Hi, I'd like us to make a fixture welding table with clamps for small workshops, farms and home fabricators. They build gates, racks and furniture frames from square steel tube, mostly 25 mm, and tack them on the floor, so the frames come out twisted. A proper heavy table costs too much and can't be moved. I expect 3,000 a year. It may cost us 300 euros at most, with everything in the box to hold one four-sided frame.

It should take any rectangular frame up to 700 x 400, not just certain steps, and hold it at least 10 mm clear of the top so the tacks don't stick. Frames should come off flat within 1 mm. Each clamp should press with at least 800 N by hand, reach 50 mm in from the edge of the work and take work 100 mm high. Clamps get moved all day, so they must go anywhere on the table, face any way, need no tools and stay standing when loosened. Someone will always tighten hard, say 3 N m, and that mustn't bend anything.

People stand at it, so 800 to 950 mm high, on floors that are out by up to 20 mm. Some will want it on their bench instead. It carries 200 kg spread over the top, and weighs under 40 kg with its kit so two people can move it. The welder's return lead clips to the top, and there's spatter everywhere. Many customers own tooling from the 16 mm system: holes of 16 +0.2 on a 50 mm grid, in plate 12 mm thick. Ours should take it.

**Design reasoning**

## What the frame, the hand and the floor ask

- Spread load: 200 kg is 1,962 N, or about 490 N a leg. The program puts 2,260 N on the top, 15% more.
- Clamping: 800 N in normal use. I design for 1.0 kN at 2 N m and check 1.5 kN at 3 N m.
- The hole pattern is given: 16 mm holes, 50 mm apart. Any frame size must fit, so something has to bridge a full 50 mm step.
- Mass and cost both push against the thick plate that this tooling was made for.

## A thin top, stiffened from below

| Top, 900 x 600 | Plate mass | Result |
|---|---|---|
| 12 mm plate | 47 kg | over the limit alone |
| 6 mm plate on a frame | 23 kg | whole table about 40 kg, no margin |
| 4 mm plate on a frame | 15.6 kg | chosen |

The 4 mm plate gives 18 x 12 = 216 holes. A 5 mm plate would add 3.9 kg and ease the plate's stress, but costs a quarter more steel. I chose 4 mm for cost, and because a hook that passes through 5 mm needs a slimmer throat. It is of S500MC, because a clamp tightened hard puts an estimated 380 MPa in it, and S355 would yield at 355.

Under it go two long rails, two short rails and three ribs 200 apart, all 40 deep in 3 mm sheet. Take one long rail alone, with half the load and no help from the plate: 981 N x 808 mm / 8 = 99 N m. Its section modulus between the teeth is about 625 mm³, so it sees 159 MPa against a yield of 235.

## Keeping every hole usable

A rail with a continuous top edge would block the clamps: its web stands 16 from the centres of the outer holes, and a clamp's hook needs 25. So rails and ribs touch the plate only with teeth 8 wide, midway between holes. Elsewhere the frame stays 10 below the plate. The nearest tooth corner is √(21² + 16²) = 26.4 from a hole's centre, so the hook swings past.

## Gripping 4 mm of plate without tools

| Clamp fixing | Why it wins or loses |
|---|---|
| Plain post that jams in the hole | 1 kN x 68 mm over 4 mm of plate puts 17 kN on the hole's edges |
| Post with a nut below | needs a tool and a hand under the table |
| Hook through the hole, heel on top | chosen |

The heel bears 18.5 behind the hole's centre and the toe 23 in front, under the plate. At 1.5 kN the toe carries 1.5 x 86.5 / 41.5 = 3.1 kN and the heel 1.6 kN. A shallow peg centres the foot, and a small lip under the rear rim keeps a loose clamp standing.

The arm slides on a 13.5 x 6.5 rail and locks by cocking. Its eye is 11 high and its throat 68, so it holds from a friction of 11 / (2 x 68) = 0.08. No spring or latch is needed. At 1.5 kN the rail bends at 102 N m / 176 mm³ = 580 MPa, so it is hardened alloy steel.

The spindle is Tr10 x 2. With a friction of 0.2, thread and ball take about 2.0 N mm per newton, so 2 N m gives 1.0 kN. A flange under the handle meets the arm at the end of the stroke, so the screw can't push the handle off.

## Locating sizes that miss the grid

Four fixed stops with a 15.9 step and an M12 nut give the datum sides. The other two sides need adjustment. Loose spacers would cover only set sizes, so a slotted bar carries each adjustable stop. The bar slides 67 mm, more than one pitch. An M10 screw squeezes saddle, bar and plate against a threaded adaptor, which two magnets hold under the hole while the screw is started. At 20 N m the screw pulls about 10 kN, so the bar slips at about 2 kN.

Bars and magnetic rests are both 11.5 high, so the frame lies level.

## Floor or bench

Welded-on legs would rule out the bench and make a tall box. The legs therefore bolt to short stub legs, which have their own M10 nuts for the same levelling feet. A ring of angle, 230 above the floor, ties the legs.

## Pieces, materials and processes

| Piece | Material | Process, and what it asks |
|---|---|---|
| Top plate | S500MC | laser cut from levelled plate, since punching would bow it; holes cut at 16.1, mid-tolerance |
| Rails, ribs, stub legs, legs, foot plates | S235, 2 or 3 mm | stamped, most then bent; one thickness a piece, holes clear of bends |
| Braces | S235 angle, 25 x 25 x 3 | sawn, drilled, welded into a ring |
| Stops, rests, adaptors, spacer rings | 11SMnPb30 | turned, blackened; a relief behind the fixed stop's thread |
| Stop bars | aluminium 6061-T6 | sawn flat, faced from 12 to 11.5, slotted, reamed |
| Saddles | sintered steel | pressed, hardened; two levels along one pull |
| Clamp feet | 42CrMo4 | investment cast, for the hook's curves |
| Clamp rails | 42CrMo4 | drawn bar, sawn; welded to a 10 mm stub of like section on the foot, then hardened |
| Clamp arms | 42CrMo4 | forged with 7° draft, then hardened and tempered, since 1.5 kN bends the beam at about 550 MPa; eye milled, boss tapped |
| Spindles | 42CrMo4 | turned from heat-treated bar |
| Pads | C10C | cold formed, closed over the ball |
| Handles | PP and TPE | two-shot moulded, with a welded PP cap |

Cost decides the top with no milled faces, the stamped frame and the sawn bar in clamps and braces.

## Bought parts

M6 button screws, washers and nuts; M6 and M10 weld nuts; levelling feet with jam nuts; M10 bar screws; M12 nuts and washers; magnets of a 150 °C grade; spring pins that keep the arms on their rails.

## Order of assembly

1. Weld nuts and foot plates to legs and stub legs, then weld the frame.
2. Clamp the plate face down on a flat bed and weld each tooth, from the middle outward. Weld the brace ring.
3. Powder coat with the plate masked, then oil the plate.
4. Weld rails to clamp feet, harden and plate them. Fit spindle, pad and handle to each arm, slide it on and press in the pin. Glue the magnets into rests and adaptors.
5. The customer bolts on brace and legs, fits the feet and levels the table.

## Check against the brief

| Target | Verdict |
|---|---|
| Any frame up to 700 x 400 | Met: 795 x 495 between stops, with stops and bars in the outermost holes; 67 of travel covers the 50 pitch |
| 10 mm clear of the top | Met: 11.5 |
| Flat within 1 mm | To be tested. A clamp at 1.5 kN lifts the 4 mm plate by an estimated 0.4 to 0.9, and an oiled one at 1.6 kN by up to 0.9 x 1.6 / 1.5 = 0.96, which leaves almost nothing for the top's own bow. If tacked frames come off worse than 1, the ribs must stand closer |
| 800 N by hand | To be tested: 0.9 kN at 1.8 N m by calculation, dry thread, but the friction is a guess and the handle may slip early |
| 50 reach, 100 high | Met: 60 from the shoe's front; 112 above the rests with the thread fully in the arm |
| Any hole, any way, no tools | Met for clamps |
| Stands when loosened | To be tested; the lip has about 1 mm under the rim, and less in the twelve countersunk corner holes |
| 3 N m bends nothing | Missed with an oiled clamp, until the handle slips, below: 2.6 kN would put 380 x 2.6 / 1.5 = 660 MPa in the plate, which yields at 500, and set the hook. Dry, at 1.5 kN, the plate's peak at the worst place is an estimated 380 MPa. S355 would yield at 355, so the top is of S500MC; even the 1.6 kN of an oiled clamp whose handle slips makes only 380 x 1.6 / 1.5 = 405 MPa |
| 800 to 950 high, floor out by 20 | Met: 852 to 887 over the feet's travel |
| Bench use | Met with the legs off |
| 200 kg | Met by calculation: 159 MPa in the long rails |
| Under 40 kg | Met: 35 kg, with about 2.5 kg of sample tube on it |
| Return lead on the top | Met: bare plate |
| Spatter everywhere | Not shown: the plate is oiled, but the spindles' threads run dry and bare beside the weld. They need a sleeve, which isn't in the model yet, unless welding trials show that they stay free |
| 16 mm tooling | Partly missed: plain shanks fit, but bolts made for 12 mm plate would sit 12 - 4 = 8 loose, so four rings 8 thick, for under their heads, are in the box. Clamps on plain posts would put 1 kN x 68 / 4 = 17 kN on the hole's edges: may we ask customers to use ours instead? |
| 300 euros | Not costed: the whole box, with its four clamps, eight stops and eight rests for one frame, must be priced at 3,000 a year before release, slipping handles included |

The clamps have other weak spots. The hook must pass a 16 mm hole, so its throat reaches an estimated 900 MPa at 1.5 kN, about 0.86 of yield. Oil on thread and ball could raise 3 N m to about 2.6 kN, which would mark the plate and set the hook slightly, so both run dry. Someone will oil them all the same, so the handle must slip at about 1.8 N m when tightened: 2.6 x 1.8 / 3 = 1.6 kN oiled, and still 0.9 kN dry. That adds cost and leaves little room: below 1.6 N m a dry clamp misses its 800 N, and at 1.6 kN the hook is at 0.86 x 1.6 / 1.5 = 0.92 of yield. How evenly the handle slips, and whether the hook sets, has to be tested. Each usual clamping at 1.0 kN also puts 900 x 1.0 / 1.5 = 600 MPa in the throat, all day long, so its fatigue life has to be worked out. At the eight holes beside the legs, a fixed stop's nut takes only an open spanner.

The model that follows still has handles that don't slip. The clutch between handle and spindle has to be worked out: it must slip between 1.6 and 1.8 N m when tightened, stay so as it wears, and never slip when the clamp is undone. I won't release the table before the handles are put right and the hook has held 1.6 kN, again and again, without setting or cracking.

design.py (build123d, millimetres) builds the pieces and their assembly, and ends with product, the parts list, where each made piece names the folder of its shop programs. Its other words: bodies: what moves as one, the first standing still; joins: how the copies of a body hold; joints: a tree, each at 0 in the pose drawn; stops: copies that meet at the end of a range; order: each copy with the way it comes from, and how far; show: about six seconds of the product at work; carries: the load of its use; yearly: how many are made in a year; spec: the ratings, loads, sizes and flows of such a product; tolerances: datums, sizes and fits that matter, by piece. Part 1 of 2:

FILE: design.py
"""Fixture welding table, 900 x 600, with clamps, stops and rests holding a frame of square tube."""
from math import cos, hypot, radians, sin, tan

from build123d import *


# Top plate: holes of welding table system 16, in a light plate of 4 where heavy tables have 12
HEIGHT = 860
TOP_L, TOP_W, TOP_T, TOP_R = 900, 600, 4, 12
HOLE_D, PITCH, COLUMNS, ROWS = 16, 50, 18, 12
CUT_HOLE_D = HOLE_D + 0.1  # system 16 holes are 16 +0.2; the laser aims at the middle
SINK_D = 19  # three holes at each corner are countersunk
PLUG_D = HOLE_D - 0.1  # turned shanks and steps for a system 16 hole
UNDER = HEIGHT - TOP_T

# Legs, stub legs and frame
STAND_L, STAND_W = 828, 528  # over the legs
LEG_T, LEG_H, LEG_TOP_W, LEG_FOOT_W, LEG_STRAIGHT = 2, 820, 58, 26, 150
STUB_T, STUB_WING, STUB_ARCH = 3, 97, 60
STUB_H, STUB_FOOT_W = 103, 32
FRAME_H, FRAME_W, FRAME_T, FRAME_COPE = 40, 20, 3, 8  # bent rails, flange at the bottom; the short ones are coped over the long ones' flanges
TOE_ROOM = 10  # rails, stub legs and legs stay so far under the plate, so that toes, adaptors and washers fit under every hole
TOOTH_W, TOOTH_ROOT = 8, 4  # the plate lies on the rails' teeth, which stand midway between the holes
RIBS, RIB_PITCH = 3, 4 * PITCH  # flat ribs between the long rails keep the plate flat under work and clamps
BLANK_R = 1.5  # corners of stamped blanks
SCREW_D, SCREW_L, SCREW_PITCH, SCREW_HOLE = 6, 16, 1, 7  # ISO 7380 M6
STUB_NUT_AF, STUB_NUT_H, STUB_NUT_HOLE = 11, 5, 8  # DIN 929 M6 inside the stub legs
SCREW_IN, SCREW_DROPS, BRACE_DROP = 22, (50, 90), 626  # from the leg's corner and the plate's underside
BRACE_W, BRACE_T, BRACE_HOLE_DROP = 25, 3, 16
BRACE_CLEAR = 5  # the short braces end clear of the R3.5 root of the long ones
FOOT_PLATE_W, FOOT_PLATE_T, FOOT_PLATE_R, FOOT_PLATE_HOLE = 28, 3, 3, 12.5
FOOT_D, FOOT_H, FOOT_SHOULDER, FOOT_THREAD, FOOT_PITCH = 38, 62, 12, 10, 1.5
WELD_NUT_AF, WELD_NUT_H, PILOT_H, JAM_NUT_H = 17, 8, 0.8, 5  # under the foot plate
INSIDE_L, INSIDE_W = STAND_L - 2 * LEG_T, STAND_W - 2 * LEG_T
FRAME_LONG, FRAME_SHORT = (COLUMNS - 2) * PITCH + TOOTH_W, INSIDE_W - 2 * (STUB_T + FRAME_T)
SHORT_FLANGE = FRAME_SHORT - 2 * FRAME_W
BRACE_LONG, BRACE_SHORT = INSIDE_L - 2 * BRACE_T, INSIDE_W - 2 * (BRACE_T + BRACE_CLEAR)

# Stops, stop bars and rests
EDGE = 0.5
STOP_D, STOP_H = 25, 38
STOP_SHANK = 11
STEP_H = TOP_T - 0.5  # locating steps end inside the plate
STUD_D, STUD_PITCH, STUD_L, STUD_RELIEF_D, STUD_RELIEF = 12, 1.75, 20, 9.4, 3  # M12
LIFT = 11.5  # bars and rests carry the work at this height
BAR_W, BAR_R, BAR_NOSE, BAR_TAIL = 25, 1.5, 28, 107  # nose and tail from the stop's axis
BAR_STOCK = 12  # stock flat, faced down to the height of the rests
SLOT_L, SLOT_FROM = 90, 12
SADDLE_W, SADDLE_T, SADDLE_H, SADDLE_R, SADDLE_GAP = 30, 4.5, 11, 1, BAR_W + 0.5
SADDLE_BACK, SADDLE_FRONT, SADDLE_HOLE = 10, 20, 10.5
NOTCH_W, NOTCH_DEPTH, NOTCH_R = 16, 6, 2.5
LOCK_D, LOCK_L, LOCK_PITCH = 10, 30, 1.5  # ISO 4762 M10
ADAPTOR_AF, ADAPTOR_H = 27, 8
MAGNET_D, MAGNET_H, MAGNET_AT = 5, 3, 11
REST_D = 38
SPACER_BORE, SPACER_H = HOLE_D + 0.5, 12 - TOP_T  # rings for under the heads of bolts made for plate 12 thick
RING_D, RING_BORE, RING_H = 20, 8, 4
GLUE_GAP, GLUE_BED, MAGNET_SUNK = 0.2, 0.3, 0.05  # each magnet is set on a shim while its bed of epoxy cures, so it never stands proud
MAGNET_POCKET, RING_POCKET = MAGNET_SUNK + MAGNET_H + GLUE_BED, MAGNET_SUNK + RING_H + GLUE_BED

# Clamp
THROAT = 68
RAIL_W, RAIL_T, RAIL_R, RAIL_TOP = 13.5, 6.5, 2, 157
FLUTE_W, FLUTE_DEPTH = 6, 0.5
PIN_D, PIN_L, PIN_WALL, PIN_Z = 2, 8, 0.4, RAIL_TOP - 4  # the hardened rail can't be staked, so a short spring pin keeps the arm on
HEEL, SHOE_FRONT, SHOE_W, SHOE_T, SHOE_R, SHOE_EDGE = 18.5, HOLE_D / 2, 22, 5, 3, 0.8
SEAT_H, SEAT_SPREAD = 2, 2.5  # the foot blends into the rail
WELD_STUB = 10  # of the rail's section, so that the butt weld joins like sections away from the seat
RAIL_FROM = SHOE_T + SEAT_H + WELD_STUB
PEG_D, PEG_H = HOLE_D - 0.4, 0.8  # drops into the hole and keeps the lip under the plate
HOOK_D, HOOK_R, HOOK_EDGE, HOOK_ROOT, HOOK_ANGLE = 15.5, 5, 5.5, 1.8, 55  # the hook curves about the peg's front edge
HOOK_W, HOOK_DEPTH, HOOK_BELLY = 12.5, TOP_T + TOE_ROOM - 1, 3.5
PLATE_PLAY = 0.5  # a plate at its thickest still passes between peg and lip
HOOK_BACK, LIP_GAP, LIP_ROOT = 2, PEG_H + TOP_T + PLATE_PLAY, 0.5  # the hook lies behind the peg, which leaves a lip under the hole's rear rim
TOE_L, TOE_TIP, TOE_RISE, TOE_GAP = 25, 9.5, 12, TOP_T + 1.3  # swings clear of the rails' teeth
TOE_PAD_L, TOE_PAD_W = 4, 11.5  # broad, and midway between two holes' rims, where the plate bears most
ARM_H, ARM_DRAFT, ARM_EDGE, ARM_BLEND = 11, 7, 1.5, 5
EYE_L, EYE_W, EYE_R, EYE_PLAY = 25, 16, 5, 0.3
BEAM_ROOT_W, BEAM_TIP_W, BOSS_D = 9, 6.5, 17.5
SPINDLE_D, LEAD, THREAD_ROOT_D, THREAD_ROOT_W, THREAD_ANGLE = 10, 2, 7.3, 0.6, 30  # Tr10 x 2 - 7e, pitch diameter 8.8
CREST_D = SPINDLE_D - 0.2
BALL_D, BALL_Z, NECK_D = 7.5, 6.5, 5
NECK_TOP, THREAD_FROM, HANDLE_Z = 11.5, 17, 70  # above the pad's face
FLANGE_D, FLANGE_H, RELIEF_D, RELIEF_L = 12, 1.5, 7, 3.5  # a flange under the handle meets the arm, so the screw can't pull the handle off
THREAD_TO = HANDLE_Z - FLANGE_H - RELIEF_L  # the thread ends in a relief
SHANK_D, SHANK_L = 8, 22  # a straight knurl raises the shank to 8.3, drawn plain
PAD_D, PAD_RIM, PAD_H, CONE_D, CONE_TOP_D, CONE_FROM = 24, 2.5, 10, 15.5, 11, 3
SOCKET_D, SOCKET_FLOOR, LIP_D, PAD_TILT = BALL_D + 0.2, 2.5, 6.8, 10
SEAT_APEX = BALL_Z - BALL_D / 2 / sin(radians(45))  # the ball bears in a 90 degree cone
SOCKET = [(0, SOCKET_FLOOR), (SOCKET_FLOOR - SEAT_APEX, SOCKET_FLOOR), (SOCKET_D / 2, SEAT_APEX + SOCKET_D / 2)]
GRIP = [(9.6, 2), (8.5, 13), (9.2, 24), (10.7, 34), (11.9, 52), (11.2, 67), (9.8, 77)]  # radius, height
# The handle is a two-shot moulding: a soft TPE grip over a hard PP core
SKIN, CORE_BORE, CORE_DRAFT, COLLAR_CROWN = 1.3, SHANK_D - 0.1, 0.5, 0.1
HOLLOW_D, HOLLOW_CONE = 15, (20, 34)
OVALS, OVAL_L, OVAL_W, OVAL_Z, OVAL_FLARE, OVAL_ROOT = 6, 38, 8.4, 52, 31, 3
CAP_H, CAP_R, CAP_DRAFT = 6.5, 5, 1
CAP_WALL, CAP_SPIGOT, SPIGOT_WALL = 2.5, 4, 1.2  # the spigot's ultrasonic shear joint is drawn as welded
CAP_RIM, CAP_Z = GRIP[-1]

# The sample work and where the kit stands: holes are (column, row) from the front left
TUBE, TUBE_WALL, TUBE_R = 25, 1.5, 2
CROSS_L, SIDE_L, SIDE_Y, CROSS_SPAN = 590, 560, -13, 362.5
STOP_HOLES = [(4, 1), (13, 1), (15, 3), (15, 7)]
CLAMPS = [((6, 1), 20, 69), ((1, 6), -32, 69), ((9, 10), -66, 77), ((15, 6), -111, 77)]  # hole, heading, arm's height
RESTS = [(-166, -200), (157, -200), (-226, 169), (222, 169), (-316, -10), (304, -29)]
RESTS += [(-316, -167), (301, 196)]  # a second rest under each side tube, behind the cross tubes
SPACER_HOLES = [(7, 3), (8, 3), (9, 3), (10, 3)]  # the spacer rings lie ready inside the work


def hole(column, row):
    return (column - (COLUMNS - 1) / 2) * PITCH, (row - (ROWS - 1) / 2) * PITCH


SUNK_HOLES = [hole(c, r) for a, b in ((0, 0), (1, 0), (0, 1)) for c in (a, COLUMNS - 1 - a) for r in (b, ROWS - 1 - b)]
TOUCH = (STOP_D + TUBE) / 2
FRONT_Y, RIGHT_X = hole(*STOP_HOLES[0])[1] + TOUCH, hole(*STOP_HOLES[2])[0] - TOUCH
BACK_Y, LEFT_X = FRONT_Y + CROSS_SPAN, RIGHT_X - CROSS_L - TUBE
LEFT_REACH, BACK_REACH = LEFT_X - TOUCH - hole(1, 0)[0], hole(0, 10)[1] - BACK_Y - TOUCH
BARS = [((1, 3), 0, LEFT_REACH), ((1, 8), 0, LEFT_REACH), ((5, 10), -90, BACK_REACH), ((12, 10), -90, BACK_REACH)]  # hole, heading, screw to stop
WORK_TOP = LIFT + TUBE

UP = (Align.CENTER, Align.CENTER, Align.MIN)
DOWN = (Align.CENTER, Align.CENTER, Align.MAX)
PIN_AT = Location((0, -PIN_L / 2, PIN_Z), (-90, 0, 0))
DIAGONAL = Plane((0, 0, 0), z_dir=(1, -1, 0))


def rounded(corners):
    """A polygon from (x, y, corner radius)."""
    with BuildSketch() as polygon:
        Polygon(*[corner[:2] for corner in corners], align=None)
        for x, y, radius in corners:
            if radius:
                fillet(polygon.vertices().sort_by_distance((x, y, 0))[0], radius)
    return polygon.sketch


def make_top_plate():
    with BuildPart() as plate:
        with BuildSketch():
            RectangleRounded(TOP_L, TOP_W, TOP_R)
            with GridLocations(PITCH, PITCH, COLUMNS, ROWS):
                Circle(CUT_HOLE_D / 2, mode=Mode.SUBTRACT)
        extrude(amount=-TOP_T)
        with Locations(*SUNK_HOLES):
            CounterSinkHole(CUT_HOLE_D / 2, SINK_D / 2, TOP_T, counter_sink_angle=90)
    return plate.part


def bent_corner(wing, thickness, drops, hole_in, hole_d):
    """Two like wings along x and y, joined by a bend of one thickness inside; a wing is drawn downward from the plate's underside."""
    with BuildPart() as corner:
        with BuildSketch(Plane((0, 0, 0), x_dir=(1, 0, 0), z_dir=(0, 1, 0))):
            add(rounded(wing))
            with Locations(*[(hole_in, drop) for drop in drops]):
                Circle(hole_d / 2, mode=Mode.SUBTRACT)
        extrude(amount=thickness, dir=(0, 1, 0))
        mirror(about=DIAGONAL)
        with BuildSketch(Plane.XY.offset(-TOE_ROOM)):
            with Locations((2 * thickness, 2 * thickness)):
                Circle(2 * thickness)
                Circle(thickness, mode=Mode.SUBTRACT)
            Rectangle(2 * thickness, 2 * thickness, align=Align.MIN, mode=Mode.INTERSECT)
        extrude(amount=TOE_ROOM - wing[-1][1])
    return corner.part


LEG_WING = [(2 * LEG_T, TOE_ROOM, 0), (LEG_TOP_W, TOE_ROOM, BLANK_R), (LEG_TOP_W, LEG_STRAIGHT, 0), (LEG_FOOT_W, LEG_H, BLANK_R), (2 * LEG_T, LEG_H, 0)]
STUB_OUTLINE = [(2 * STUB_T, TOE_ROOM, 0), (STUB_WING, TOE_ROOM, BLANK_R), (STUB_WING, FRAME_H, BLANK_R), (STUB_FOOT_W, FRAME_H, STUB_ARCH),
                (STUB_FOOT_W, STUB_H, BLANK_R), (2 * STUB_T, STUB_H, 0)]


def make_leg():
    return bent_corner(LEG_WING, LEG_T, (*SCREW_DROPS, BRACE_DROP), SCREW_IN, SCREW_HOLE)


def make_stub_leg():
    return bent_corner(STUB_OUTLINE, STUB_T, SCREW_DROPS, SCREW_IN - LEG_T, STUB_NUT_HOLE)


def make_foot_plate():
    with BuildPart() as plate:
        with BuildSketch():
            RectangleRounded(FOOT_PLATE_W, FOOT_PLATE_W, FOOT_PLATE_R)
            Circle(FOOT_PLATE_HOLE / 2, mode=Mode.SUBTRACT)  # centres a DIN 929 M10 weld nut
        extrude(amount=-FOOT_PLATE_T)
    return plate.part


def square_tube(length):
    with BuildPart() as tube:
        with BuildSketch(Plane.YZ):
            RectangleRounded(TUBE, TUBE, TUBE_R)
            RectangleRounded(TUBE - 2 * TUBE_WALL, TUBE - 2 * TUBE_WALL, TUBE_R - TUBE_WALL, mode=Mode.SUBTRACT)
        extrude(amount=length / 2, both=True)
    return tube.part


def make_cross_tube():
    return square_tube(CROSS_L)


def make_side_tube():
    return square_tube(SIDE_L)


def teeth(count):
    """A rail's upper edge, from left to right: (x, z, corner radius)."""
    side, root = TOOTH_W / 2, FRAME_H - TOE_ROOM
    tooth = [(-side, root, TOOTH_ROOT), (-side, FRAME_H, BLANK_R), (side, FRAME_H, BLANK_R), (side, root, TOOTH_ROOT)]
    return [(x + (k - (count - 1) / 2) * PITCH, z, r) for k in range(count) for x, z, r in tooth]


LONG_WEB = [(-FRAME_LONG / 2, 2 * FRAME_T, 0), *teeth(COLUMNS - 1)[1:-1], (FRAME_LONG / 2, 2 * FRAME_T, 0)]
COPED_END = [(FRAME_SHORT / 2, FRAME_H - TOE_ROOM, BLANK_R), (FRAME_SHORT / 2, FRAME_COPE, BLANK_R), (SHORT_FLANGE / 2, FRAME_COPE, BLANK_R), (SHORT_FLANGE / 2, 2 * FRAME_T, 0)]
SHORT_WEB = [*[(-x, z, r) for x, z, r in COPED_END[::-1]], *teeth(ROWS - 3), *COPED_END]
RIB_OUTLINE = [(-SHORT_FLANGE / 2, 0, BLANK_R), *SHORT_WEB[1:-1], (SHORT_FLANGE / 2, 0, BLANK_R)]


def frame_rail(web):
    """An upright web, and under it a flange along y with a bend of one thickness inside."""
    with BuildPart() as rail:
        with BuildSketch(Plane.XZ):
            add(rounded(web))
        extrude(amount=FRAME_T, dir=(0, 1, 0))
        with BuildSketch(Plane.YZ):
            RectangleRounded(2 * FRAME_W, FRAME_H, 2 * FRAME_T, align=Align.MIN)
            with Locations((FRAME_T, FRAME_T)):
                RectangleRounded(2 * FRAME_W, FRAME_H, FRAME_T, align=Align.MIN, mode=Mode.SUBTRACT)
            Rectangle(FRAME_W, 2 * FRAME_T, align=Align.MIN, mode=Mode.INTERSECT)
        extrude(amount=web[-1][0], both=True)
        fillet(rail.edges().filter_by(Axis.Z).group_by(Axis.Y)[-1], BLANK_R)
    return rail.part


def make_long_frame_rail():
    return frame_rail(LONG_WEB)


def make_short_frame_rail():
    return frame_rail(SHORT_WEB)


def make_frame_rib():
    with BuildPart() as rib:
        with BuildSketch(Plane.XZ):
            add(rounded(RIB_OUTLINE))
        extrude(amount=FRAME_T / 2, both=True)
    return rib.part


def brace_angle(length, hole_span, hole_height):
    """Its heel lies on x, and the flange along y is bolted to the legs."""
    with BuildPart() as angle:
        with BuildSketch(Plane.YZ):
            Rectangle(BRACE_W, BRACE_T, align=Align.MIN)
            Rectangle(BRACE_T, BRACE_W, align=Align.MIN)
        extrude(amount=length / 2, both=True)
        with Locations((0, hole_height, BRACE_T)), GridLocations(hole_span, 0, 2, 1):
            Hole(SCREW_HOLE / 2)
    return angle.part


def make_long_brace():
    return brace_angle(BRACE_LONG, STAND_L - 2 * SCREW_IN, BRACE_HOLE_DROP)


def make_short_brace():
    # laps under the flanges of the long braces
    return brace_angle(BRACE_SHORT, STAND_W - 2 * SCREW_IN, BRACE_HOLE_DROP - BRACE_T)


def make_plain_stop():
    with BuildPart() as stop:
        Cylinder(STOP_D / 2, STOP_H, align=UP)
        chamfer(stop.edges().filter_by(GeomType.CIRCLE), EDGE)
        Cylinder(PLUG_D / 2, STOP_SHANK, align=DOWN)
        chamfer(stop.edges().sort_by(Axis.Z)[0], EDGE)
    return stop.part


def make_positioning_stop():
    with BuildPart() as stop:
        Cylinder(STOP_D / 2, STOP_H, align=UP)
        chamfer(stop.edges().filter_by(GeomType.CIRCLE), EDGE)
        Cylinder(PLUG_D / 2, STEP_H, align=DOWN)
        chamfer(stop.edges().sort_by(Axis.Z)[0], EDGE)
        Cylinder(STUD_RELIEF_D / 2, STEP_H + STUD_RELIEF, align=DOWN)
        with Locations((0, 0, -STUD_L)):
            Cylinder(STUD_D / 2, STUD_L - STEP_H - STUD_RELIEF, align=UP)
        chamfer(stop.edges().sort_by(Axis.Z)[0], (STUD_D - STUD_RELIEF_D) / 2)
    return stop.part


def make_stop_bar():
    with BuildPart() as bar:
        with BuildSketch(Plane.YZ.offset(-BAR_TAIL)):
            RectangleRounded(BAR_W, BAR_STOCK, BAR_R, align=(Align.CENTER, Align.MIN))
        extrude(amount=BAR_TAIL + BAR_NOSE)
        split(bisect_by=Plane.XY.offset(LIFT), keep=Keep.BOTTOM)
        with BuildSketch():
            Circle(HOLE_D / 2)  # system 16, takes a plain stop
            with Locations((-SLOT_FROM - SLOT_L / 2, 0)):
                SlotOverall(SLOT_L, HOLE_D)
        extrude(amount=LIFT, mode=Mode.SUBTRACT)
    return bar.part


def saddle_outline():
    side = [(SADDLE_FRONT, NOTCH_W / 2, SADDLE_R), (SADDLE_FRONT, SADDLE_W / 2, SADDLE_R), (-SADDLE_BACK, SADDLE_W / 2, SADDLE_R)]
    return rounded([(SADDLE_FRONT - NOTCH_DEPTH, 0, NOTCH_R), *side, *[(x, -y, r) for x, y, r in side[::-1]]])


def make_saddle():
    """Guides the bar and bridges its slot under the screw; the notch cradles the stop."""
    with BuildPart() as saddle:
        with BuildSketch(Plane.XY.offset(SADDLE_T)):
            add(saddle_outline())
            Circle(SADDLE_HOLE / 2, mode=Mode.SUBTRACT)
        extrude(amount=-SADDLE_H)
        with BuildSketch(Plane.YZ):
            RectangleRounded(SADDLE_GAP, SADDLE_H, EDGE, align=(Align.CENTER, Align.MAX))
        extrude(amount=SADDLE_FRONT, both=True, mode=Mode.SUBTRACT)
    return saddle.part


def make_adaptor():
    # gives a system 16 hole an M10 thread from below
    with BuildPart() as adaptor:
        with BuildSketch():
            RegularPolygon(ADAPTOR_AF / 2, 6, major_radius=False)
        extrude(amount=-ADAPTOR_H)
        with GridLocations(2 * MAGNET_AT, 0, 2, 1):
            Hole((MAGNET_D + GLUE_GAP) / 2, MAGNET_POCKET)
        Cylinder(PLUG_D / 2, STEP_H, align=UP)
        chamfer(adaptor.edges().sort_by(Axis.Z)[-1], EDGE)
        Hole(LOCK_D / 2)
    return adaptor.part


def make_rest():
    with BuildPart() as rest:
        Cylinder(REST_D / 2, LIFT, align=UP)
        chamfer(rest.edges().filter_by(GeomType.CIRCLE), EDGE)
        Cylinder((RING_D + GLUE_GAP) / 2, RING_POCKET, align=UP, mode=Mode.SUBTRACT)
    return rest.part


def make_spacer_ring():
    with BuildPart() as spacer:
        Cylinder(STOP_D / 2, SPACER_H, align=UP)
        Hole(SPACER_BORE / 2)
        chamfer(spacer.edges().filter_by(GeomType.CIRCLE), EDGE)
    return spacer.part


def rail_outline():
    """The drawn section, fluted on both faces: (x, y, corner radius)."""
    x, y = RAIL_W / 2, RAIL_T / 2
    floor = FLUTE_W / 2 - 2 * FLUTE_DEPTH
    side = [(x, y, RAIL_R), (FLUTE_W / 2, y, 0), (floor, y - FLUTE_DEPTH, 0), (-floor, y - FLUTE_DEPTH, 0), (-FLUTE_W / 2, y, 0), (-x, y, RAIL_R)]
    return side + [(-u, -v, r) for u, v, r in side]


def make_clamp_rail():
    with BuildPart() as rail:
        with BuildSketch(Plane.XY.offset(RAIL_FROM)):
            add(rounded(rail_outline()))
        extrude(amount=RAIL_TOP - RAIL_FROM)
        with Locations(PIN_AT):
            Hole(PIN_D / 2)
    return rail.part


def make_clamp_foot():
    """The peg swivels in a system 16 hole. Loaded, the heel bears on the plate and the toe under it; unloaded, the lip keeps the clamp upright."""
    with BuildPart() as foot:
        with BuildSketch(Plane.XY.offset(-PEG_H)) as neck:
            with Locations((-HOOK_BACK, 0)):
                Circle(HOOK_D / 2)
            split(bisect_by=Plane.YZ.offset(SHOE_FRONT - HOOK_R), keep=Keep.BOTTOM)
            fillet(neck.vertices().group_by(Axis.X)[-1], HOOK_EDGE)
        revolve(axis=Axis((SHOE_FRONT, 0, -PEG_H), (0, -1, 0)), revolution_arc=90)
        extrude(foot.faces().sort_by(Axis.X)[-1], TOE_L)
        Cylinder(HOLE_D, PEG_H, align=DOWN)
        fillet(foot.edges().filter_by(Axis.Y).sort_by(Axis.Z)[-1], HOOK_ROOT)
        with BuildSketch(Plane.XY.offset(-TOE_GAP)), Locations((TOE_L, 0)):
            RectangleRounded(2 * TOE_PAD_L, TOE_PAD_W, HOOK_ROOT)
        extrude(amount=TOE_GAP - TOE_TIP)
        # flanks and belly
        with BuildSketch(Plane.YZ):
            RectangleRounded(HOOK_W, 2 * HOOK_DEPTH, HOOK_BELLY)
        extrude(amount=2 * TOE_L, both=True, mode=Mode.INTERSECT)
        # the toe's tip and the lip, both round about the peg
        with BuildSketch(Plane.YZ):
            add(rounded([(0, 0, 0), (0, -TOE_TIP - TOE_L * tan(radians(TOE_RISE)), 0), (TOE_L, -TOE_TIP, HOOK_ROOT), (TOE_L, -LIP_GAP, 0),
                         (HOOK_D / 2, -LIP_GAP, LIP_ROOT), (HOOK_D / 2, 0, 0)]))
        revolve(axis=Axis.Z, mode=Mode.INTERSECT)
        Cylinder(PEG_D / 2, PEG_H, align=DOWN)
        with BuildSketch():
            with Locations((SHOE_FRONT, 0)):
                RectangleRounded(HEEL + SHOE_FRONT, SHOE_W, SHOE_R, align=(Align.MAX, Align.CENTER))
        extrude(amount=SHOE_T)
        fillet(foot.edges().group_by(Axis.Z)[-1], SHOE_EDGE)
        for z, spread in ((SHOE_T, SEAT_SPREAD), (SHOE_T + SEAT_H, 0)):
            with BuildSketch(Plane.XY.offset(z)), Locations((-spread / 2, 0)):
                RectangleRounded(RAIL_W + spread, RAIL_T + 2 * spread, RAIL_R + spread / 2)
        loft()
        with BuildSketch(Plane.XY.offset(RAIL_FROM)):
            add(rounded(rail_outline()))
        extrude(amount=-WELD_STUB)
    return foot.part


def make_clamp_arm(machined=True):
    with BuildPart() as arm:
        with BuildSketch() as outline:
            RectangleRounded(EYE_L, EYE_W, EYE_R)
            Polygon((0, -BEAM_ROOT_W / 2), (THROAT, -BEAM_TIP_W / 2), (THROAT, BEAM_TIP_W / 2), (0, BEAM_ROOT_W / 2), align=None)
            with Locations((THROAT, 0)):
                Circle(BOSS_D / 2)
            fillet([v for v in outline.vertices() if EYE_L / 2 - 1 < v.X < THROAT and abs(v.Y) < BEAM_ROOT_W / 2], ARM_BLEND)
        extrude(amount=ARM_H / 2, taper=ARM_DRAFT)
        fillet(arm.edges().group_by(Axis.Z)[-1], ARM_EDGE)
        mirror(about=Plane.XY)
        if machined:
            with BuildSketch():
                RectangleRounded(RAIL_W + EYE_PLAY, RAIL_T + EYE_PLAY, RAIL_R + EYE_PLAY / 2)
                with Locations((THROAT, 0)):
                    Circle(SPINDLE_D / 2)  # tapped Tr10 x 2
            extrude(amount=ARM_H, both=True, mode=Mode.SUBTRACT)
    return arm.part


def make_spindle():
    """Its origin lies on the pad's face."""
    root, over = THREAD_ROOT_D / 2, SPINDLE_D / 2
    mouth = THREAD_ROOT_W / 2 + (over - root) * tan(radians(THREAD_ANGLE / 2))
    first, end = NECK_TOP + LEAD / 2, HANDLE_Z + SHANK_L
    with BuildSketch(Plane.XZ) as groove:
        Polygon((root, -THREAD_ROOT_W / 2), (over, -mouth), (over, mouth), (root, THREAD_ROOT_W / 2), align=None)
    one_turn = sweep(groove.sketch, Helix(LEAD, LEAD, root), is_frenet=True)
    with BuildPart() as spindle:
        with BuildSketch(Plane.XZ):
            Polygon((0, BALL_Z), (NECK_D / 2, BALL_Z), (NECK_D / 2, NECK_TOP), (CREST_D / 2, THREAD_FROM), (CREST_D / 2, THREAD_TO),
                    (RELIEF_D / 2, THREAD_TO), (RELIEF_D / 2, THREAD_TO + RELIEF_L), (FLANGE_D / 2, THREAD_TO + RELIEF_L), (FLANGE_D / 2, HANDLE_Z),
                    (SHANK_D / 2, HANDLE_Z), (SHANK_D / 2, end - EDGE), (SHANK_D / 2 - EDGE, end), (0, end), align=None)
        revolve(axis=Axis.Z)
        with Locations((0, 0, BALL_Z)):
            Sphere(BALL_D / 2)
        for turn in range(round((THREAD_TO - first) / LEAD) + 1):
            add(Pos(Z=first + turn * LEAD) * one_turn, mode=Mode.SUBTRACT)
    return spindle.part


def make_pad():
    """As closed over the spindle's ball."""
    with BuildPart() as pad:
        with BuildSketch(Plane.XZ) as section:
            Polygon((0, 0), (PAD_D / 2, 0), (PAD_D / 2, PAD_RIM), (CONE_D / 2, CONE_FROM), (CONE_TOP_D / 2, PAD_H), (0, PAD_H), align=None)
            fillet([v for v in section.vertices() if v.X > 1], 2 * EDGE)
            Polygon(*SOCKET, (SOCKET_D / 2, BALL_Z + 1), (LIP_D / 2, BALL_Z + 2), (LIP_D / 2, PAD_H), (0, PAD_H), align=None, mode=Mode.SUBTRACT)
        revolve(axis=Axis.Z)
    return pad.part


def handle_body(inset):
    with BuildPart() as body:
        with BuildSketch(Plane.XZ):
            with BuildLine():
                side = Spline(*[(r - inset, z) for r, z in GRIP])
                Polyline(side @ 1, (0, CAP_Z), (0, GRIP[0][1]), side @ 0)
            make_face()
        revolve(axis=Axis.Z)
    return body.part


def handle_ovals():
    """Six lands of the hard core that come up through the soft grip, flared so that they leave a split mould."""
    crest = max(r for r, z in GRIP) - EDGE
    with BuildPart() as oval:
        for out in (-OVAL_ROOT, 1):
            grow = -2 * out * tan(radians(OVAL_FLARE))
            with BuildSketch(Plane.YZ.offset(crest + out)), Locations((0, OVAL_Z)):
                Ellipse((OVAL_W + grow) / 2, (OVAL_L + grow) / 2)
        loft()
    return [place * oval.part for place in PolarLocations(0, OVALS)]


def handle_hollow():
    # the spindle's socket, and the hollow above it that keeps the walls even
    slope = tan(radians(CORE_DRAFT))
    low, high = HOLLOW_CONE
    seat = CAP_Z - CAP_SPIGOT
    with BuildPart() as hollow:
        with BuildSketch(Plane.XZ):
            Polygon((0, 0), (CORE_BORE / 2, 0), (CORE_BORE / 2, low), (HOLLOW_D / 2 - (seat - high) * slope, high),
                    (HOLLOW_D / 2, seat), (HOLLOW_D / 2, CAP_Z), (0, CAP_Z), align=None)
        revolve(axis=Axis.Z)
    return hollow.part


def handle_collar():
    """The core's lower end, bare below the grip, crowned for draft."""
    radius, height = GRIP[0][0] - SKIN, GRIP[0][1]
    with BuildPart() as collar:
        with BuildSketch(Plane.XZ):
            Polygon((0, 0), (CORE_BORE / 2, 0), (radius, COLLAR_CROWN), (radius, height), (0, height), align=None)
        revolve(axis=Axis.Z)
    return collar.part


def make_handle_core(hollow=True):
    with BuildPart() as core:
        add(handle_ovals())
        add(handle_body(0), mode=Mode.INTERSECT)
        add(handle_body(SKIN))
        add(handle_collar())
        if hollow:
            add(handle_hollow(), mode=Mode.SUBTRACT)
    return core.part


def make_handle_grip():
    with BuildPart() as grip:
        add(handle_body(0))
        add(handle_body(SKIN), mode=Mode.SUBTRACT)
        add(handle_ovals(), mode=Mode.SUBTRACT)
    return grip.part


def make_handle_cap():
    spigot, slope, depth = HOLLOW_D / 2, tan(radians(CAP_DRAFT)), CAP_SPIGOT + CAP_H - CAP_WALL
    with BuildPart() as cap:
        Cone(CAP_RIM, CAP_RIM - CAP_H * slope, CAP_H, align=UP)
        fillet(cap.edges().sort_by(Axis.Z)[-1], CAP_R)
        Cone(spigot - CAP_SPIGOT * slope, spigot, CAP_SPIGOT, align=DOWN)
        with BuildPart(mode=Mode.SUBTRACT) as room:
            with Locations((0, 0, -CAP_SPIGOT)):
                Cone(spigot - SPIGOT_WALL, spigot - SPIGOT_WALL - depth * slope, depth, align=UP)
            fillet(room.edges().sort_by(Axis.Z)[-1], CAP_R - CAP_WALL)
    return cap.part


# Bought parts
def hexagon(across_flats, height, bore=0):
    with BuildPart() as nut:
        with BuildSketch():
            RegularPolygon(across_flats / 2, 6, major_radius=False)
            if bore:
                Circle(bore / 2, mode=Mode.SUBTRACT)
        extrude(amount=height)
    return nut.part


def ring(outside, bore, height):
    with BuildPart() as washer:
        Cylinder(outside / 2, height, align=UP)
        if bore:
            Hole(bore / 2)
    return washer.part


def make_leg_screw():
    with BuildPart() as screw:
        with BuildSketch(Plane.XZ):
            with BuildLine():
                dome = RadiusArc((5.25, 0.5), (2.2, 3.3), -5)
                Polyline(dome @ 1, (0, 3.3), (0, -SCREW_L), (SCREW_D / 2, -SCREW_L), (SCREW_D / 2, 0), (5.25, 0), dome @ 0)
            make_face()
        revolve(axis=Axis.Z)
        add(Pos(Z=1.2) * hexagon(4, 3), mode=Mode.SUBTRACT)
    return screw.part


def make_bar_screw():
    with BuildPart() as screw:
        Cylinder(8, LOCK_D, align=UP)
        chamfer(screw.edges().sort_by(Axis.Z)[-1], 0.9)
        Cylinder(LOCK_D / 2, LOCK_L, align=DOWN)
        add(Pos(Z=4.5) * hexagon(8, 6), mode=Mode.SUBTRACT)
    return screw.part


def din_929_nut(thread_d, across_flats, height, sheet_hole):
    """A weld nut; its pilot stands up into the sheet's hole."""
    with BuildPart() as nut:
        add(Pos(Z=-height) * hexagon(across_flats, height))
        Cylinder(sheet_hole / 2 - 0.1, PILOT_H, align=UP)
        Hole(thread_d / 2)
    return nut.part


def make_levelling_foot():
    with BuildPart() as foot:
        Cylinder(FOOT_D / 2, 4, align=UP)
        fillet(foot.edges().sort_by(Axis.Z)[-1], 2)
        with Locations((0, 0, 4)):
            Cone(14, 10, 4, align=UP)
        add(Pos(Z=FOOT_SHOULDER - 4) * hexagon(14, 4))
        Cylinder(FOOT_THREAD / 2, FOOT_H, align=UP)
        chamfer(foot.edges().sort_by(Axis.Z)[-1], 1)
    return foot.part


# Places
WASHER_T, STOP_WASHER_T = 1.6, 2.5
SIGNS = [(-1, -1), (1, -1), (1, 1), (-1, 1)]
corners = [Location((sx * STAND_L / 2, sy * STAND_W / 2, UNDER), 90 * k) for k, (sx, sy) in enumerate(SIGNS)]
stubs = [corner * Pos(LEG_T, LEG_T) for corner in corners]
foot_plates = [at * Pos(FOOT_PLATE_W / 2, FOOT_PLATE_W / 2, -drop) for group, drop in ((corners, LEG_H), (stubs, STUB_H)) for at in group]
feet = [Pos(at.position.X, at.position.Y) for at in foot_plates[:4]]


def leg_faces(drop):
    """Screw seats on both wings of each leg, z outward."""
    wings = (Location((SCREW_IN, 0, -drop), (90, 0, 0)), Location((0, SCREW_IN, -drop), (0, -90, 90)))
    return [corner * wing for corner in corners for wing in wings]

brace_seats = leg_faces(BRACE_DROP)
top_seats = [seat for drop in SCREW_DROPS for seat in leg_faces(drop)]
seats = brace_seats + top_seats
stops = [Pos(*hole(*at), HEIGHT) for at in STOP_HOLES]
locks = [Location((*hole(*at), HEIGHT), heading) for at, heading, reach in BARS]
bars = [lock * Pos(reach) for lock, (at, heading, reach) in zip(locks, BARS)]
adaptors = [lock * Location((0, 0, -TOP_T), 90) for lock in locks]
rests = [Pos(*at, HEIGHT) for at in RESTS]
spacers = [Pos(*hole(*at), HEIGHT) for at in SPACER_HOLES]
clamps = [Location((*hole(*at), HEIGHT), heading) for at, heading, arm_z in CLAMPS]
arms = [clamp * Pos(Z=arm_z) for clamp, (at, heading, arm_z) in zip(clamps, CLAMPS)]
spindles = [clamp * Pos(THROAT, 0, WORK_TOP) for clamp in clamps]
handles = [Pos(spindle.position) * Pos(Z=HANDLE_Z) for spindle in spindles]

if __name__ == "__main__":
    top_plate, rib, leg, stub_leg, foot_plate = make_top_plate(), make_frame_rib(), make_leg(), make_stub_leg(), make_foot_plate()
    long_rail, short_rail, long_brace, short_brace = make_long_frame_rail(), make_short_frame_rail(), make_long_brace(), make_short_brace()
    plain_stop, positioning_stop, bar, saddle, adaptor, rest = make_plain_stop(), make_positioning_stop(), make_stop_bar(), make_saddle(), make_adaptor(), make_rest()
    spacer_ring = make_spacer_ring()
    rail, clamp_foot, arm, spindle, pad = make_clamp_rail(), make_clamp_foot(), make_clamp_arm(), make_spindle(), make_pad()
    core, grip, cap, cross_tube, side_tube = make_handle_core(), make_handle_grip(), make_handle_cap(), make_cross_tube(), make_side_tube()
    leg_screw, bar_screw, foot = make_leg_screw(), make_bar_screw(), make_levelling_foot()
    rail_pin = ring(PIN_D, PIN_D - 2 * PIN_WALL, PIN_L)  # drawn without its slit, as squeezed down from 2.3
    weld_nut = din_929_nut(FOOT_THREAD, WELD_NUT_AF, WELD_NUT_H, FOOT_PLATE_HOLE)
    stub_nut = din_929_nut(SCREW_D, STUB_NUT_AF, STUB_NUT_H, STUB_NUT_HOLE)
    brace_nut, jam_nut, stop_nut = hexagon(10, 5.2, SCREW_D), hexagon(16, JAM_NUT_H, FOOT_THREAD), hexagon(18, 10.8, STUD_D)
    washer, stop_washer = ring(12, 6.4, WASHER_T), ring(24, 13, STOP_WASHER_T)
    magnet, ring_magnet = ring(MAGNET_D, 0, MAGNET_H), ring(RING_D, RING_BORE, RING_H)
    rail_in, rail_z = STUB_T, UNDER - FRAME_H
    brace_z, tube_z = UNDER - BRACE_DROP + BRACE_HOLE_DROP, HEIGHT + LIFT + TUBE / 2
    assembly = Compound(children=[
        Pos(Z=HEIGHT) * top_plate,  # Top plate-1
        *[Rot(Z=a) * Pos(0, rail_in - INSIDE_W / 2, rail_z) * long_rail for a in (0, 180)],  # Long frame rail
        *[Rot(Z=a) * Pos(0, rail_in - INSIDE_L / 2, rail_z) * short_rail for a in (90, 270)],  # Short frame rail
        *[at * Location((0, 0, rail_z), 90) * rib for at in GridLocations(RIB_PITCH, 0, RIBS, 1)],  # Frame rib
        *[at * stub_leg for at in stubs],  # Stub leg
        *[at * Pos(Z=-LEG_T - STUB_T) * stub_nut for at in top_seats],  # Stub nut
        *[at * leg for at in corners],  # Leg
        *[at * foot_plate for at in foot_plates],  # Foot plate
        *[at * Pos(Z=-FOOT_PLATE_T) * weld_nut for at in foot_plates],  # Weld nut
        *[at * Pos(Z=-FOOT_PLATE_T - WELD_NUT_H - JAM_NUT_H) * jam_nut for at in foot_plates[:4]],  # Jam nut
        *[at * foot for at in feet],  # Levelling foot
        *[Rot(Z=a) * Pos(0, -INSIDE_W / 2, brace_z) * Rot(X=-90) * long_brace for a in (0, 180)],  # Long brace
        *[Rot(Z=a) * Pos(0, -INSIDE_L / 2, brace_z - BRACE_T) * Rot(X=-90) * short_brace for a in (90, 270)],  # Short brace
        *[at * washer for at in seats],  # Leg washer
        *[at * Pos(Z=WASHER_T) * leg_screw for at in seats],  # Leg screw
        *[at * Pos(Z=-LEG_T - BRACE_T) * Rot(X=180) * brace_nut for at in brace_seats],  # Brace nut
        *[at * positioning_stop for at in stops],  # Positioning stop
        *[at * Pos(Z=-TOP_T) * Rot(X=180) * stop_washer for at in stops],  # Stop washer
        *[at * Pos(Z=-TOP_T - STOP_WASHER_T) * Rot(X=180) * stop_nut for at in stops],  # Stop nut
        *[at * bar for at in bars],  # Stop bar
        *[at * Pos(Z=LIFT) * plain_stop for at in bars],  # Plain stop
        *[at * Pos(Z=LIFT) * saddle for at in locks],  # Saddle
        *[at * Pos(Z=LIFT + SADDLE_T) * bar_screw for at in locks],  # Bar screw
        *[at * adaptor for at in adaptors],  # Adaptor
        *[at * Pos(x, 0, -MAGNET_H - MAGNET_SUNK) * magnet for at in adaptors for x in (-MAGNET_AT, MAGNET_AT)],  # Adaptor magnet
        *[at * rest for at in rests],  # Rest
        *[at * Pos(Z=MAGNET_SUNK) * ring_magnet for at in rests],  # Rest magnet
        *[at * spacer_ring for at in spacers],  # Spacer ring
        *[at * clamp_foot for at in clamps],  # Clamp foot
        *[at * rail for at in clamps],  # Clamp rail
        *[at * PIN_AT * rail_pin for at in clamps],  # Rail pin
        *[at * arm for at in arms],  # Clamp arm
        *[at * spindle for at in spindles],  # Spindle
        *[at * pad for at in spindles],  # Pad
        *[at * core for at in handles],  # Handle core
        *[at * grip for at in handles],  # Handle grip
        *[at * Pos(Z=CAP_Z) * cap for at in handles],  # Handle cap
        *[Pos((LEFT_X + RIGHT_X) / 2, y, tube_z) * cross_tube for y in (FRONT_Y, BACK_Y)],  # Cross tube
        *[Location((x, SIDE_Y, tube_z), 90) * side_tube for x in (LEFT_X, RIGHT_X)],  # Side tube
    ])


def made(name, material, finish, **more):
    return {name: {"folder": name.lower().replace(" ", "_"), "material": material, "finish": finish, **more}}


def thread(male, d, pitch, start, end):
    return {"male": male, "d": d, "pitch": pitch, "from": start, "to": end}


def place(location, *point):
    return list((location * Pos(*point)).position)


def way(location, *direction):
    return [round(v, 6) for v in (location * Pos(*direction)).position - location.position]


def put(copies, direction=None, travel=40, **more):
    return {"put": copies, "from": direction, "travel": travel, **more} if direction else {"put": copies, **more}


def each(name, numbers):
    return [f"{name}-{n}" for n in numbers]


S235, S500, SINTERED = "mild steel S235", "high-strength steel S500MC", "sintered steel"
TURNING, CLAMP_STEEL = "free-cutting steel 11SMnPb30", "alloy steel 42CrMo4"
BLACK, OXIDE, BRIGHT, YELLOW = "black paint", "blackened steel", "zinc steel", "#f5d800 plastic"
Z, MINUS_Z, FOUR, EIGHT = [0, 0, 1], [0, 0, -1], (1, 2, 3, 4), range(1, 9)
TUBES = ["Cross tube-1", "Side tube-1", "Cross tube-2", "Side tube-2"]  # under clamps 1 to 4
RESTS_UNDER = [1, 1, 3, 3, 2, 4, 2, 4]  # the tube that each rest carries
SWING_AWAY = [-50, -90, 95, 50]
TABLE_LOAD = 2260  # newtons, spread over the top
CLAMP_FORCE, HAND_TORQUE = 1500, 3  # newtons and newton metres of a hand's full force on the dry thread; 2 N m and 1000 N are usual
ARM_CLEAR = 50  # lifted so far, the pad clears the work and the stops
FOOT_FREE = 5  # a foot comes right out, to go into a stub leg for use on a bench
TAKEN_AWAY = 300  # tubes and rests are lifted off, clear of the handles

pieces = {
    **made("Top plate", S500, "#c9cacc steel"),
    **made("Long frame rail", S235, BLACK), **made("Short frame rail", S235, BLACK), **made("Frame rib", S235, BLACK),
    **made("Stub leg", S235, BLACK), **made("Leg", S235, BLACK), **made("Foot plate", S235, BLACK),
    **made("Long brace", S235, BLACK), **made("Short brace", S235, BLACK),
    **made("Positioning stop", TURNING, OXIDE), **made("Plain stop", TURNING, OXIDE),
    **made("Stop bar", "aluminium 6061-T6", "aluminium"), **made("Saddle", SINTERED, OXIDE),
    **made("Adaptor", TURNING, OXIDE), **made("Rest", TURNING, OXIDE), **made("Spacer ring", TURNING, OXIDE),
    **made("Clamp foot", CLAMP_STEEL, BRIGHT), **made("Clamp rail", CLAMP_STEEL, BRIGHT),
    **made("Clamp arm", CLAMP_STEEL, BRIGHT, threads=[thread(False, SPINDLE_D, LEAD, [THROAT, 0, -ARM_H / 2], [THROAT, 0, ARM_H / 2])]),
    **made("Spindle", CLAMP_STEEL, OXIDE, threads=[thread(True, SPINDLE_D, LEAD, [0, 0, THREAD_FROM], [0, 0, THREAD_TO])]),
    **made("Pad", "cold-heading steel C10C", "nickel", set=True),
    **made("Handle core", "PP", YELLOW), **made("Handle grip", "TPE", "#2e2e30 plastic"), **made("Handle cap", "PP", YELLOW),
    **{name: {"bought": f"square tube {TUBE} x {TUBE} x {TUBE_WALL}, {length} long", "finish": "#b4b7ba steel", "material": S235, "prop": True}
       for name, length in (("Cross tube", CROSS_L), ("Side tube", SIDE_L))},
    "Leg screw": {"bought": f"ISO7380 M{SCREW_D}x{SCREW_L}", "finish": OXIDE},
    "Leg washer": {"bought": f"ISO7089 M{SCREW_D}", "finish": OXIDE},
    "Brace nut": {"bought": f"ISO4032 M{SCREW_D}", "finish": OXIDE},
    "Jam nut": {"bought": f"ISO4035 M{FOOT_THREAD}"},
    "Stop nut": {"bought": f"ISO4032 M{STUD_D}", "finish": OXIDE},
    "Stop washer": {"bought": f"ISO7089 M{STUD_D}", "finish": OXIDE},
    "Bar screw": {"bought": f"ISO4762 M{LOCK_D}x{LOCK_L}", "finish": OXIDE},
    "Adaptor magnet": {"bought": f"neodymium disc magnet N35SH, 150 C, {MAGNET_D} x {MAGNET_H}", "finish": "nickel", "material": "NdFeB", "grams": 0.45},
    "Rest magnet": {"bought": f"neodymium ring magnet N35SH, 150 C, {RING_D} x {RING_BORE} x {RING_H}", "finish": "nickel", "material": "NdFeB", "grams": 8},
    "Rail pin": {"bought": f"slotted spring pin ISO 8752 {PIN_D} x {PIN_L}, stainless", "finish": "stainless steel", "material": "stainless spring steel 301", "grams": 0.15},
    "Weld nut": {"bought": "weld nut DIN 929 M10, plain steel", "finish": BLACK, "material": S235, "grams": 11,
                 "threads": [thread(False, FOOT_THREAD, FOOT_PITCH, [0, 0, -WELD_NUT_H], [0, 0, PILOT_H])]},
    "Stub nut": {"bought": "weld nut DIN 929 M6, plain steel", "finish": BLACK, "material": S235, "grams": 3,
                 "threads": [thread(False, SCREW_D, SCREW_PITCH, [0, 0, -STUB_NUT_H], [0, 0, PILOT_H])]},
    "Levelling foot": {"bought": f"levelling foot M10 x 50, steel pad {FOOT_D}", "finish": BRIGHT, "material": "steel", "grams": 85,
                       "threads": [thread(True, FOOT_THREAD, FOOT_PITCH, [0, 0, FOOT_SHOULDER], [0, 0, FOOT_H])]},
}

# The stand is MIG welded and its nuts are projection welded. The top plate is clamped face down on a flat bed, and each tooth gets one
# short fillet, on the inner side in the outer rails, from the middle outward. Only then is the frame powder coated, with the plate masked.
# A clamp's rail is laser butt welded to its foot's stub from both sides, right through, before hardening; the handle's cap is welded ultrasonically.
STUB_NUTS = {n: each("Stub nut", (2 * n - 1, 2 * n, 2 * n + 7, 2 * n + 8)) for n in FOUR}
FRAME_RAILS = ["Long frame rail-1", "Short frame rail-1", "Long frame rail-2", "Short frame rail-2"]
FRAME_RIBS = each("Frame rib", range(1, RIBS + 1))
joins = [
    *[[f"Weld nut-{n}", f"Foot plate-{n}", "weld"] for n in EIGHT],
    *[[f"Foot plate-{n}", f"Leg-{n}", "weld"] for n in FOUR],
    *[[f"Foot plate-{n + 4}", f"Stub leg-{n}", "weld"] for n in FOUR],
    *[[nut, f"Stub leg-{n}", "weld"] for n in FOUR for nut in STUB_NUTS[n]],
    *[[FRAME_RAILS[n - k], f"Stub leg-{n}", "weld"] for n in FOUR for k in (1, 2)],
    *[[name, f"Long frame rail-{n}", "weld"] for name in FRAME_RIBS for n in (1, 2)],
    *[[name, "Top plate-1", "weld"] for name in FRAME_RAILS + FRAME_RIBS],
    *[[f"Long brace-{a}", f"Short brace-{b}", "weld"] for a in (1, 2) for b in (1, 2)],
    *[[f"Adaptor magnet-{n}", f"Adaptor-{(n + 1) // 2}", "glue"] for n in EIGHT],
    *[[f"Rest magnet-{n}", f"Rest-{n}", "glue"] for n in EIGHT],
    *[[name, "Top plate-1", "magnet"] for name in each("Adaptor magnet", EIGHT)],
    *[[name, "Top plate-1", "rests"] for name in each("Spacer ring", FOUR)],
    *[[f"{a}-{n}", f"{b}-{n}", how] for n in FOUR for a, b, how in (
        ("Plain stop", "Stop bar", "rests"), ("Clamp rail", "Clamp foot", "weld"), ("Rail pin", "Clamp rail", "press"),
        ("Handle core", "Spindle", "press"), ("Handle grip", "Handle core", "overmould"), ("Handle cap", "Handle core", "weld"))],
]

# Only the spindle's force makes the foot grip the plate and the arm cock on its rail; unloaded, both are free, and the pad dangles.
# A loose clamp stands on its shoe and lip, and swings all round in every hole.
bodies, joints, ends = {"table": ["Top plate-1"]}, [], []
for n, clamp, spindle_at, (at, heading, arm_z) in zip(FOUR, clamps, spindles, CLAMPS):
    bodies |= {f"rail {n}": [f"Clamp rail-{n}", f"Clamp foot-{n}", f"Rail pin-{n}"], f"arm {n}": [f"Clamp arm-{n}"], f"pad {n}": [f"Pad-{n}"], f"tube {n}": [TUBES[n - 1]],
               f"spindle {n}": [f"{name}-{n}" for name in ("Spindle", "Handle core", "Handle grip", "Handle cap")]}
    arm_up = PIN_Z - PIN_D / 2 - arm_z - ARM_H / 2
    screw_in = -(WORK_TOP + HANDLE_Z - FLANGE_H - arm_z - ARM_H / 2) * 360 / LEAD
    screw_out = (arm_z - ARM_H / 2 - WORK_TOP - PAD_H) * 360 / LEAD
    clear = {f"lift {n}": ARM_CLEAR}
    joints += [
        {"name": f"swing {n}", "type": "hinge", "on": "table", "moves": f"rail {n}", "at": place(clamp), "axis": Z,
         "after": clear, "holds_by": [f"Clamp foot-{n}", "Top plate-1"]},
        {"name": f"lift {n}", "type": "slide", "on": f"rail {n}", "moves": f"arm {n}", "at": place(clamp, 0, 0, arm_z), "axis": Z,
         "range": [-WORK_TOP, arm_up], "holds_by": [f"Clamp arm-{n}", f"Clamp rail-{n}"]},
        {"name": f"screw {n}", "type": "screw", "on": f"arm {n}", "moves": f"spindle {n}", "at": place(clamp, THROAT, 0, arm_z), "axis": Z,
         "pitch": LEAD, "range": [screw_in, screw_out], "after": clear},
        {"name": f"swivel {n}", "type": "ball", "on": f"spindle {n}", "moves": f"pad {n}", "at": place(spindle_at, 0, 0, BALL_Z), "axis": Z,
         "range": [-PAD_TILT, PAD_TILT], "after": clear, "holds_by": "load"},
        {"name": f"work {n}", "type": "slide", "on": "table", "moves": f"tube {n}", "at": place(spindle_at), "axis": Z,
         "range": [0, TAKEN_AWAY], "loose": True, "after": {**clear, f"swing {n}": SWING_AWAY[n - 1]}},
    ]
    ends += [
        {"joint": f"lift {n}", "at": -WORK_TOP, "between": [f"Pad-{n}", "Top plate-1"]},
        {"joint": f"lift {n}", "at": arm_up, "between": [f"Clamp arm-{n}", f"Rail pin-{n}"]},
        {"joint": f"screw {n}", "at": screw_in, "between": [f"Spindle-{n}", f"Clamp arm-{n}"]},
        {"joint": f"screw {n}", "at": screw_out, "between": [f"Pad-{n}", f"Clamp arm-{n}"]},
    ]

for n, (rest_at, under) in enumerate(zip(rests, RESTS_UNDER), 1):
    bodies |= {f"rest {n}": [f"Rest-{n}", f"Rest magnet-{n}"]}
    joints += [{"name": f"pick {n}", "type": "slide", "on": "table", "moves": f"rest {n}", "at": place(rest_at), "axis": Z, "range": [0, TAKEN_AWAY], "loose": True,
                "after": {f"lift {under}": ARM_CLEAR, f"swing {under}": SWING_AWAY[under - 1], f"work {under}": TAKEN_AWAY}}]

for n, lock, (at, heading, reach) in zip(FOUR, locks, BARS):
    bodies |= {f"saddle {n}": [f"Saddle-{n}"], f"bar {n}": [f"Stop bar-{n}", f"Plain stop-{n}"], f"bar screw {n}": [f"Bar screw-{n}"]}
    bar_back = SADDLE_FRONT - NOTCH_DEPTH + STOP_D * hypot(NOTCH_W / 2, NOTCH_DEPTH) / NOTCH_W - reach
    bar_out = SLOT_FROM + SLOT_L - LOCK_D / 2 - reach
    engaged = LOCK_L - SADDLE_T - LIFT - TOP_T + STEP_H
    joints += [
        {"name": f"lock {n}", "type": "screw", "on": "table", "moves": f"bar screw {n}", "at": place(lock), "axis": Z,
         "pitch": LOCK_PITCH, "range": [0, engaged * 360 / LOCK_PITCH], "comes_out": True},
        {"name": f"aim {n}", "type": "hinge", "on": "table", "moves": f"saddle {n}", "at": place(lock, 0, 0, LIFT), "axis": Z,
         "after": {f"lock {n}": 180}, "holds_by": [f"Bar screw-{n}", f"Saddle-{n}"]},
        {"name": f"reach {n}", "type": "slide", "on": f"saddle {n}", "moves": f"bar {n}", "at": place(lock), "axis": way(lock, 1, 0, 0),
         "range": [bar_back, bar_out], "after": {f"lock {n}": 180}, "holds_by": [f"Saddle-{n}", f"Stop bar-{n}"]},
    ]
    ends += [
        {"joint": f"lock {n}", "at": 0, "between": [f"Bar screw-{n}", f"Saddle-{n}"]},
        {"joint": f"reach {n}", "at": bar_back, "between": [f"Plain stop-{n}", f"Saddle-{n}"]},
        {"joint": f"reach {n}", "at": bar_out, "between": [f"Stop bar-{n}", f"Bar screw-{n}"]},
    ]

for n, foot_at in zip(FOUR, feet):
    bodies |= {f"foot {n}": [f"Levelling foot-{n}"], f"jam nut {n}": [f"Jam nut-{n}"]}
    nut_z = UNDER - LEG_H - FOOT_PLATE_T - WELD_NUT_H
    spare = (nut_z - JAM_NUT_H - FOOT_SHOULDER) * 360 / FOOT_PITCH
    joints += [
        {"name": f"level {n}", "type": "screw", "on": "table", "moves": f"foot {n}", "at": place(foot_at, 0, 0, nut_z), "axis": Z, "pitch": FOOT_PITCH,
         "range": [(nut_z - FOOT_H - FOOT_FREE) * 360 / FOOT_PITCH, spare], "after": {f"jam {n}": -spare}, "comes_out": True},
        {"name": f"jam {n}", "type": "screw", "on": f"foot {n}", "moves": f"jam nut {n}", "at": place(foot_at, 0, 0, nut_z), "axis": Z, "pitch": FOOT_PITCH,
         "range": [-spare, 0]},
    ]
    ends += [
        {"joint": f"level {n}", "at": spare, "between": [f"Jam nut-{n}", f"Weld nut-{n}"]},
        {"joint": f"jam {n}", "at": 0, "between": [f"Jam nut-{n}", f"Weld nut-{n}"]},
        {"joint": f"jam {n}", "at": -spare, "between": [f"Jam nut-{n}", f"Levelling foot-{n}"]},
    ]

order = [
    {"group": "brace", "steps": [put(each("Short brace", (1, 2))), put(each("Long brace", (1, 2)), Z)]},
    *[{"group": f"foot plate {n}", "steps": [put([f"Foot plate-{n}"]), put([f"Weld nut-{n}"], MINUS_Z)]} for n in EIGHT],
    *[{"group": f"Leg {n}", "steps": [put([f"Leg-{n}"]), put([f"@foot plate {n}"], MINUS_Z)]} for n in FOUR],
    *[{"group": f"Stub leg {n}", "steps": [put([f"Stub leg-{n}"]),
                                           *[put([nut], way(seat, 0, 0, -1), 4) for nut, seat in zip(STUB_NUTS[n], 2 * top_seats[2 * n - 2:2 * n])],
                                           put([f"@foot plate {n + 4}"], MINUS_Z)]} for n in FOUR],
    {"group": "top", "steps": [put([f"@Stub leg {n}" for n in FOUR]), put(FRAME_RAILS[::2], Z, 60), put(FRAME_RAILS[1::2] + FRAME_RIBS, Z, 60), put(["Top plate-1"], Z)]},
    put(["@brace"]),
    *[put([f"@Leg {n}"], [sx, sy, 0], 60) for n, (sx, sy) in zip(FOUR, SIGNS)],
]
for n, seat in enumerate(seats, 1):
    if n == len(brace_seats) + 1:
        order += [put(["@top"], Z, 130)]
    order += [put([f"Leg washer-{n}"], way(seat, 0, 0, 1), 20), put([f"Leg screw-{n}"], way(seat, 0, 0, 1), 25)]
    if seat in brace_seats:
        order += [put([f"Brace nut-{n}"], path=[way(seat, 0, 0, -11), [0, 0, -30], way(corners[(n - 1) // 2], 80, 80, 0)])]
for n in FOUR:
    order += [{"group": f"foot {n}", "steps": [put([f"Levelling foot-{n}"]), put([f"Jam nut-{n}"], Z, 60)]}, put([f"@foot {n}"], MINUS_Z, 50)]
order += [put(each("Positioning stop", FOUR), Z), put(each("Stop washer", FOUR), MINUS_Z), put(each("Stop nut", FOUR), MINUS_Z)]
for n in FOUR:
    order += [{"group": f"adaptor {n}", "steps": [put([f"Adaptor-{n}"]), put(each("Adaptor magnet", (2 * n - 1, 2 * n)), Z)]}, put([f"@adaptor {n}"], MINUS_Z, 150)]
order += [put(each(name, FOUR), Z) for name in ("Stop bar", "Saddle", "Bar screw", "Plain stop", "Spacer ring")]
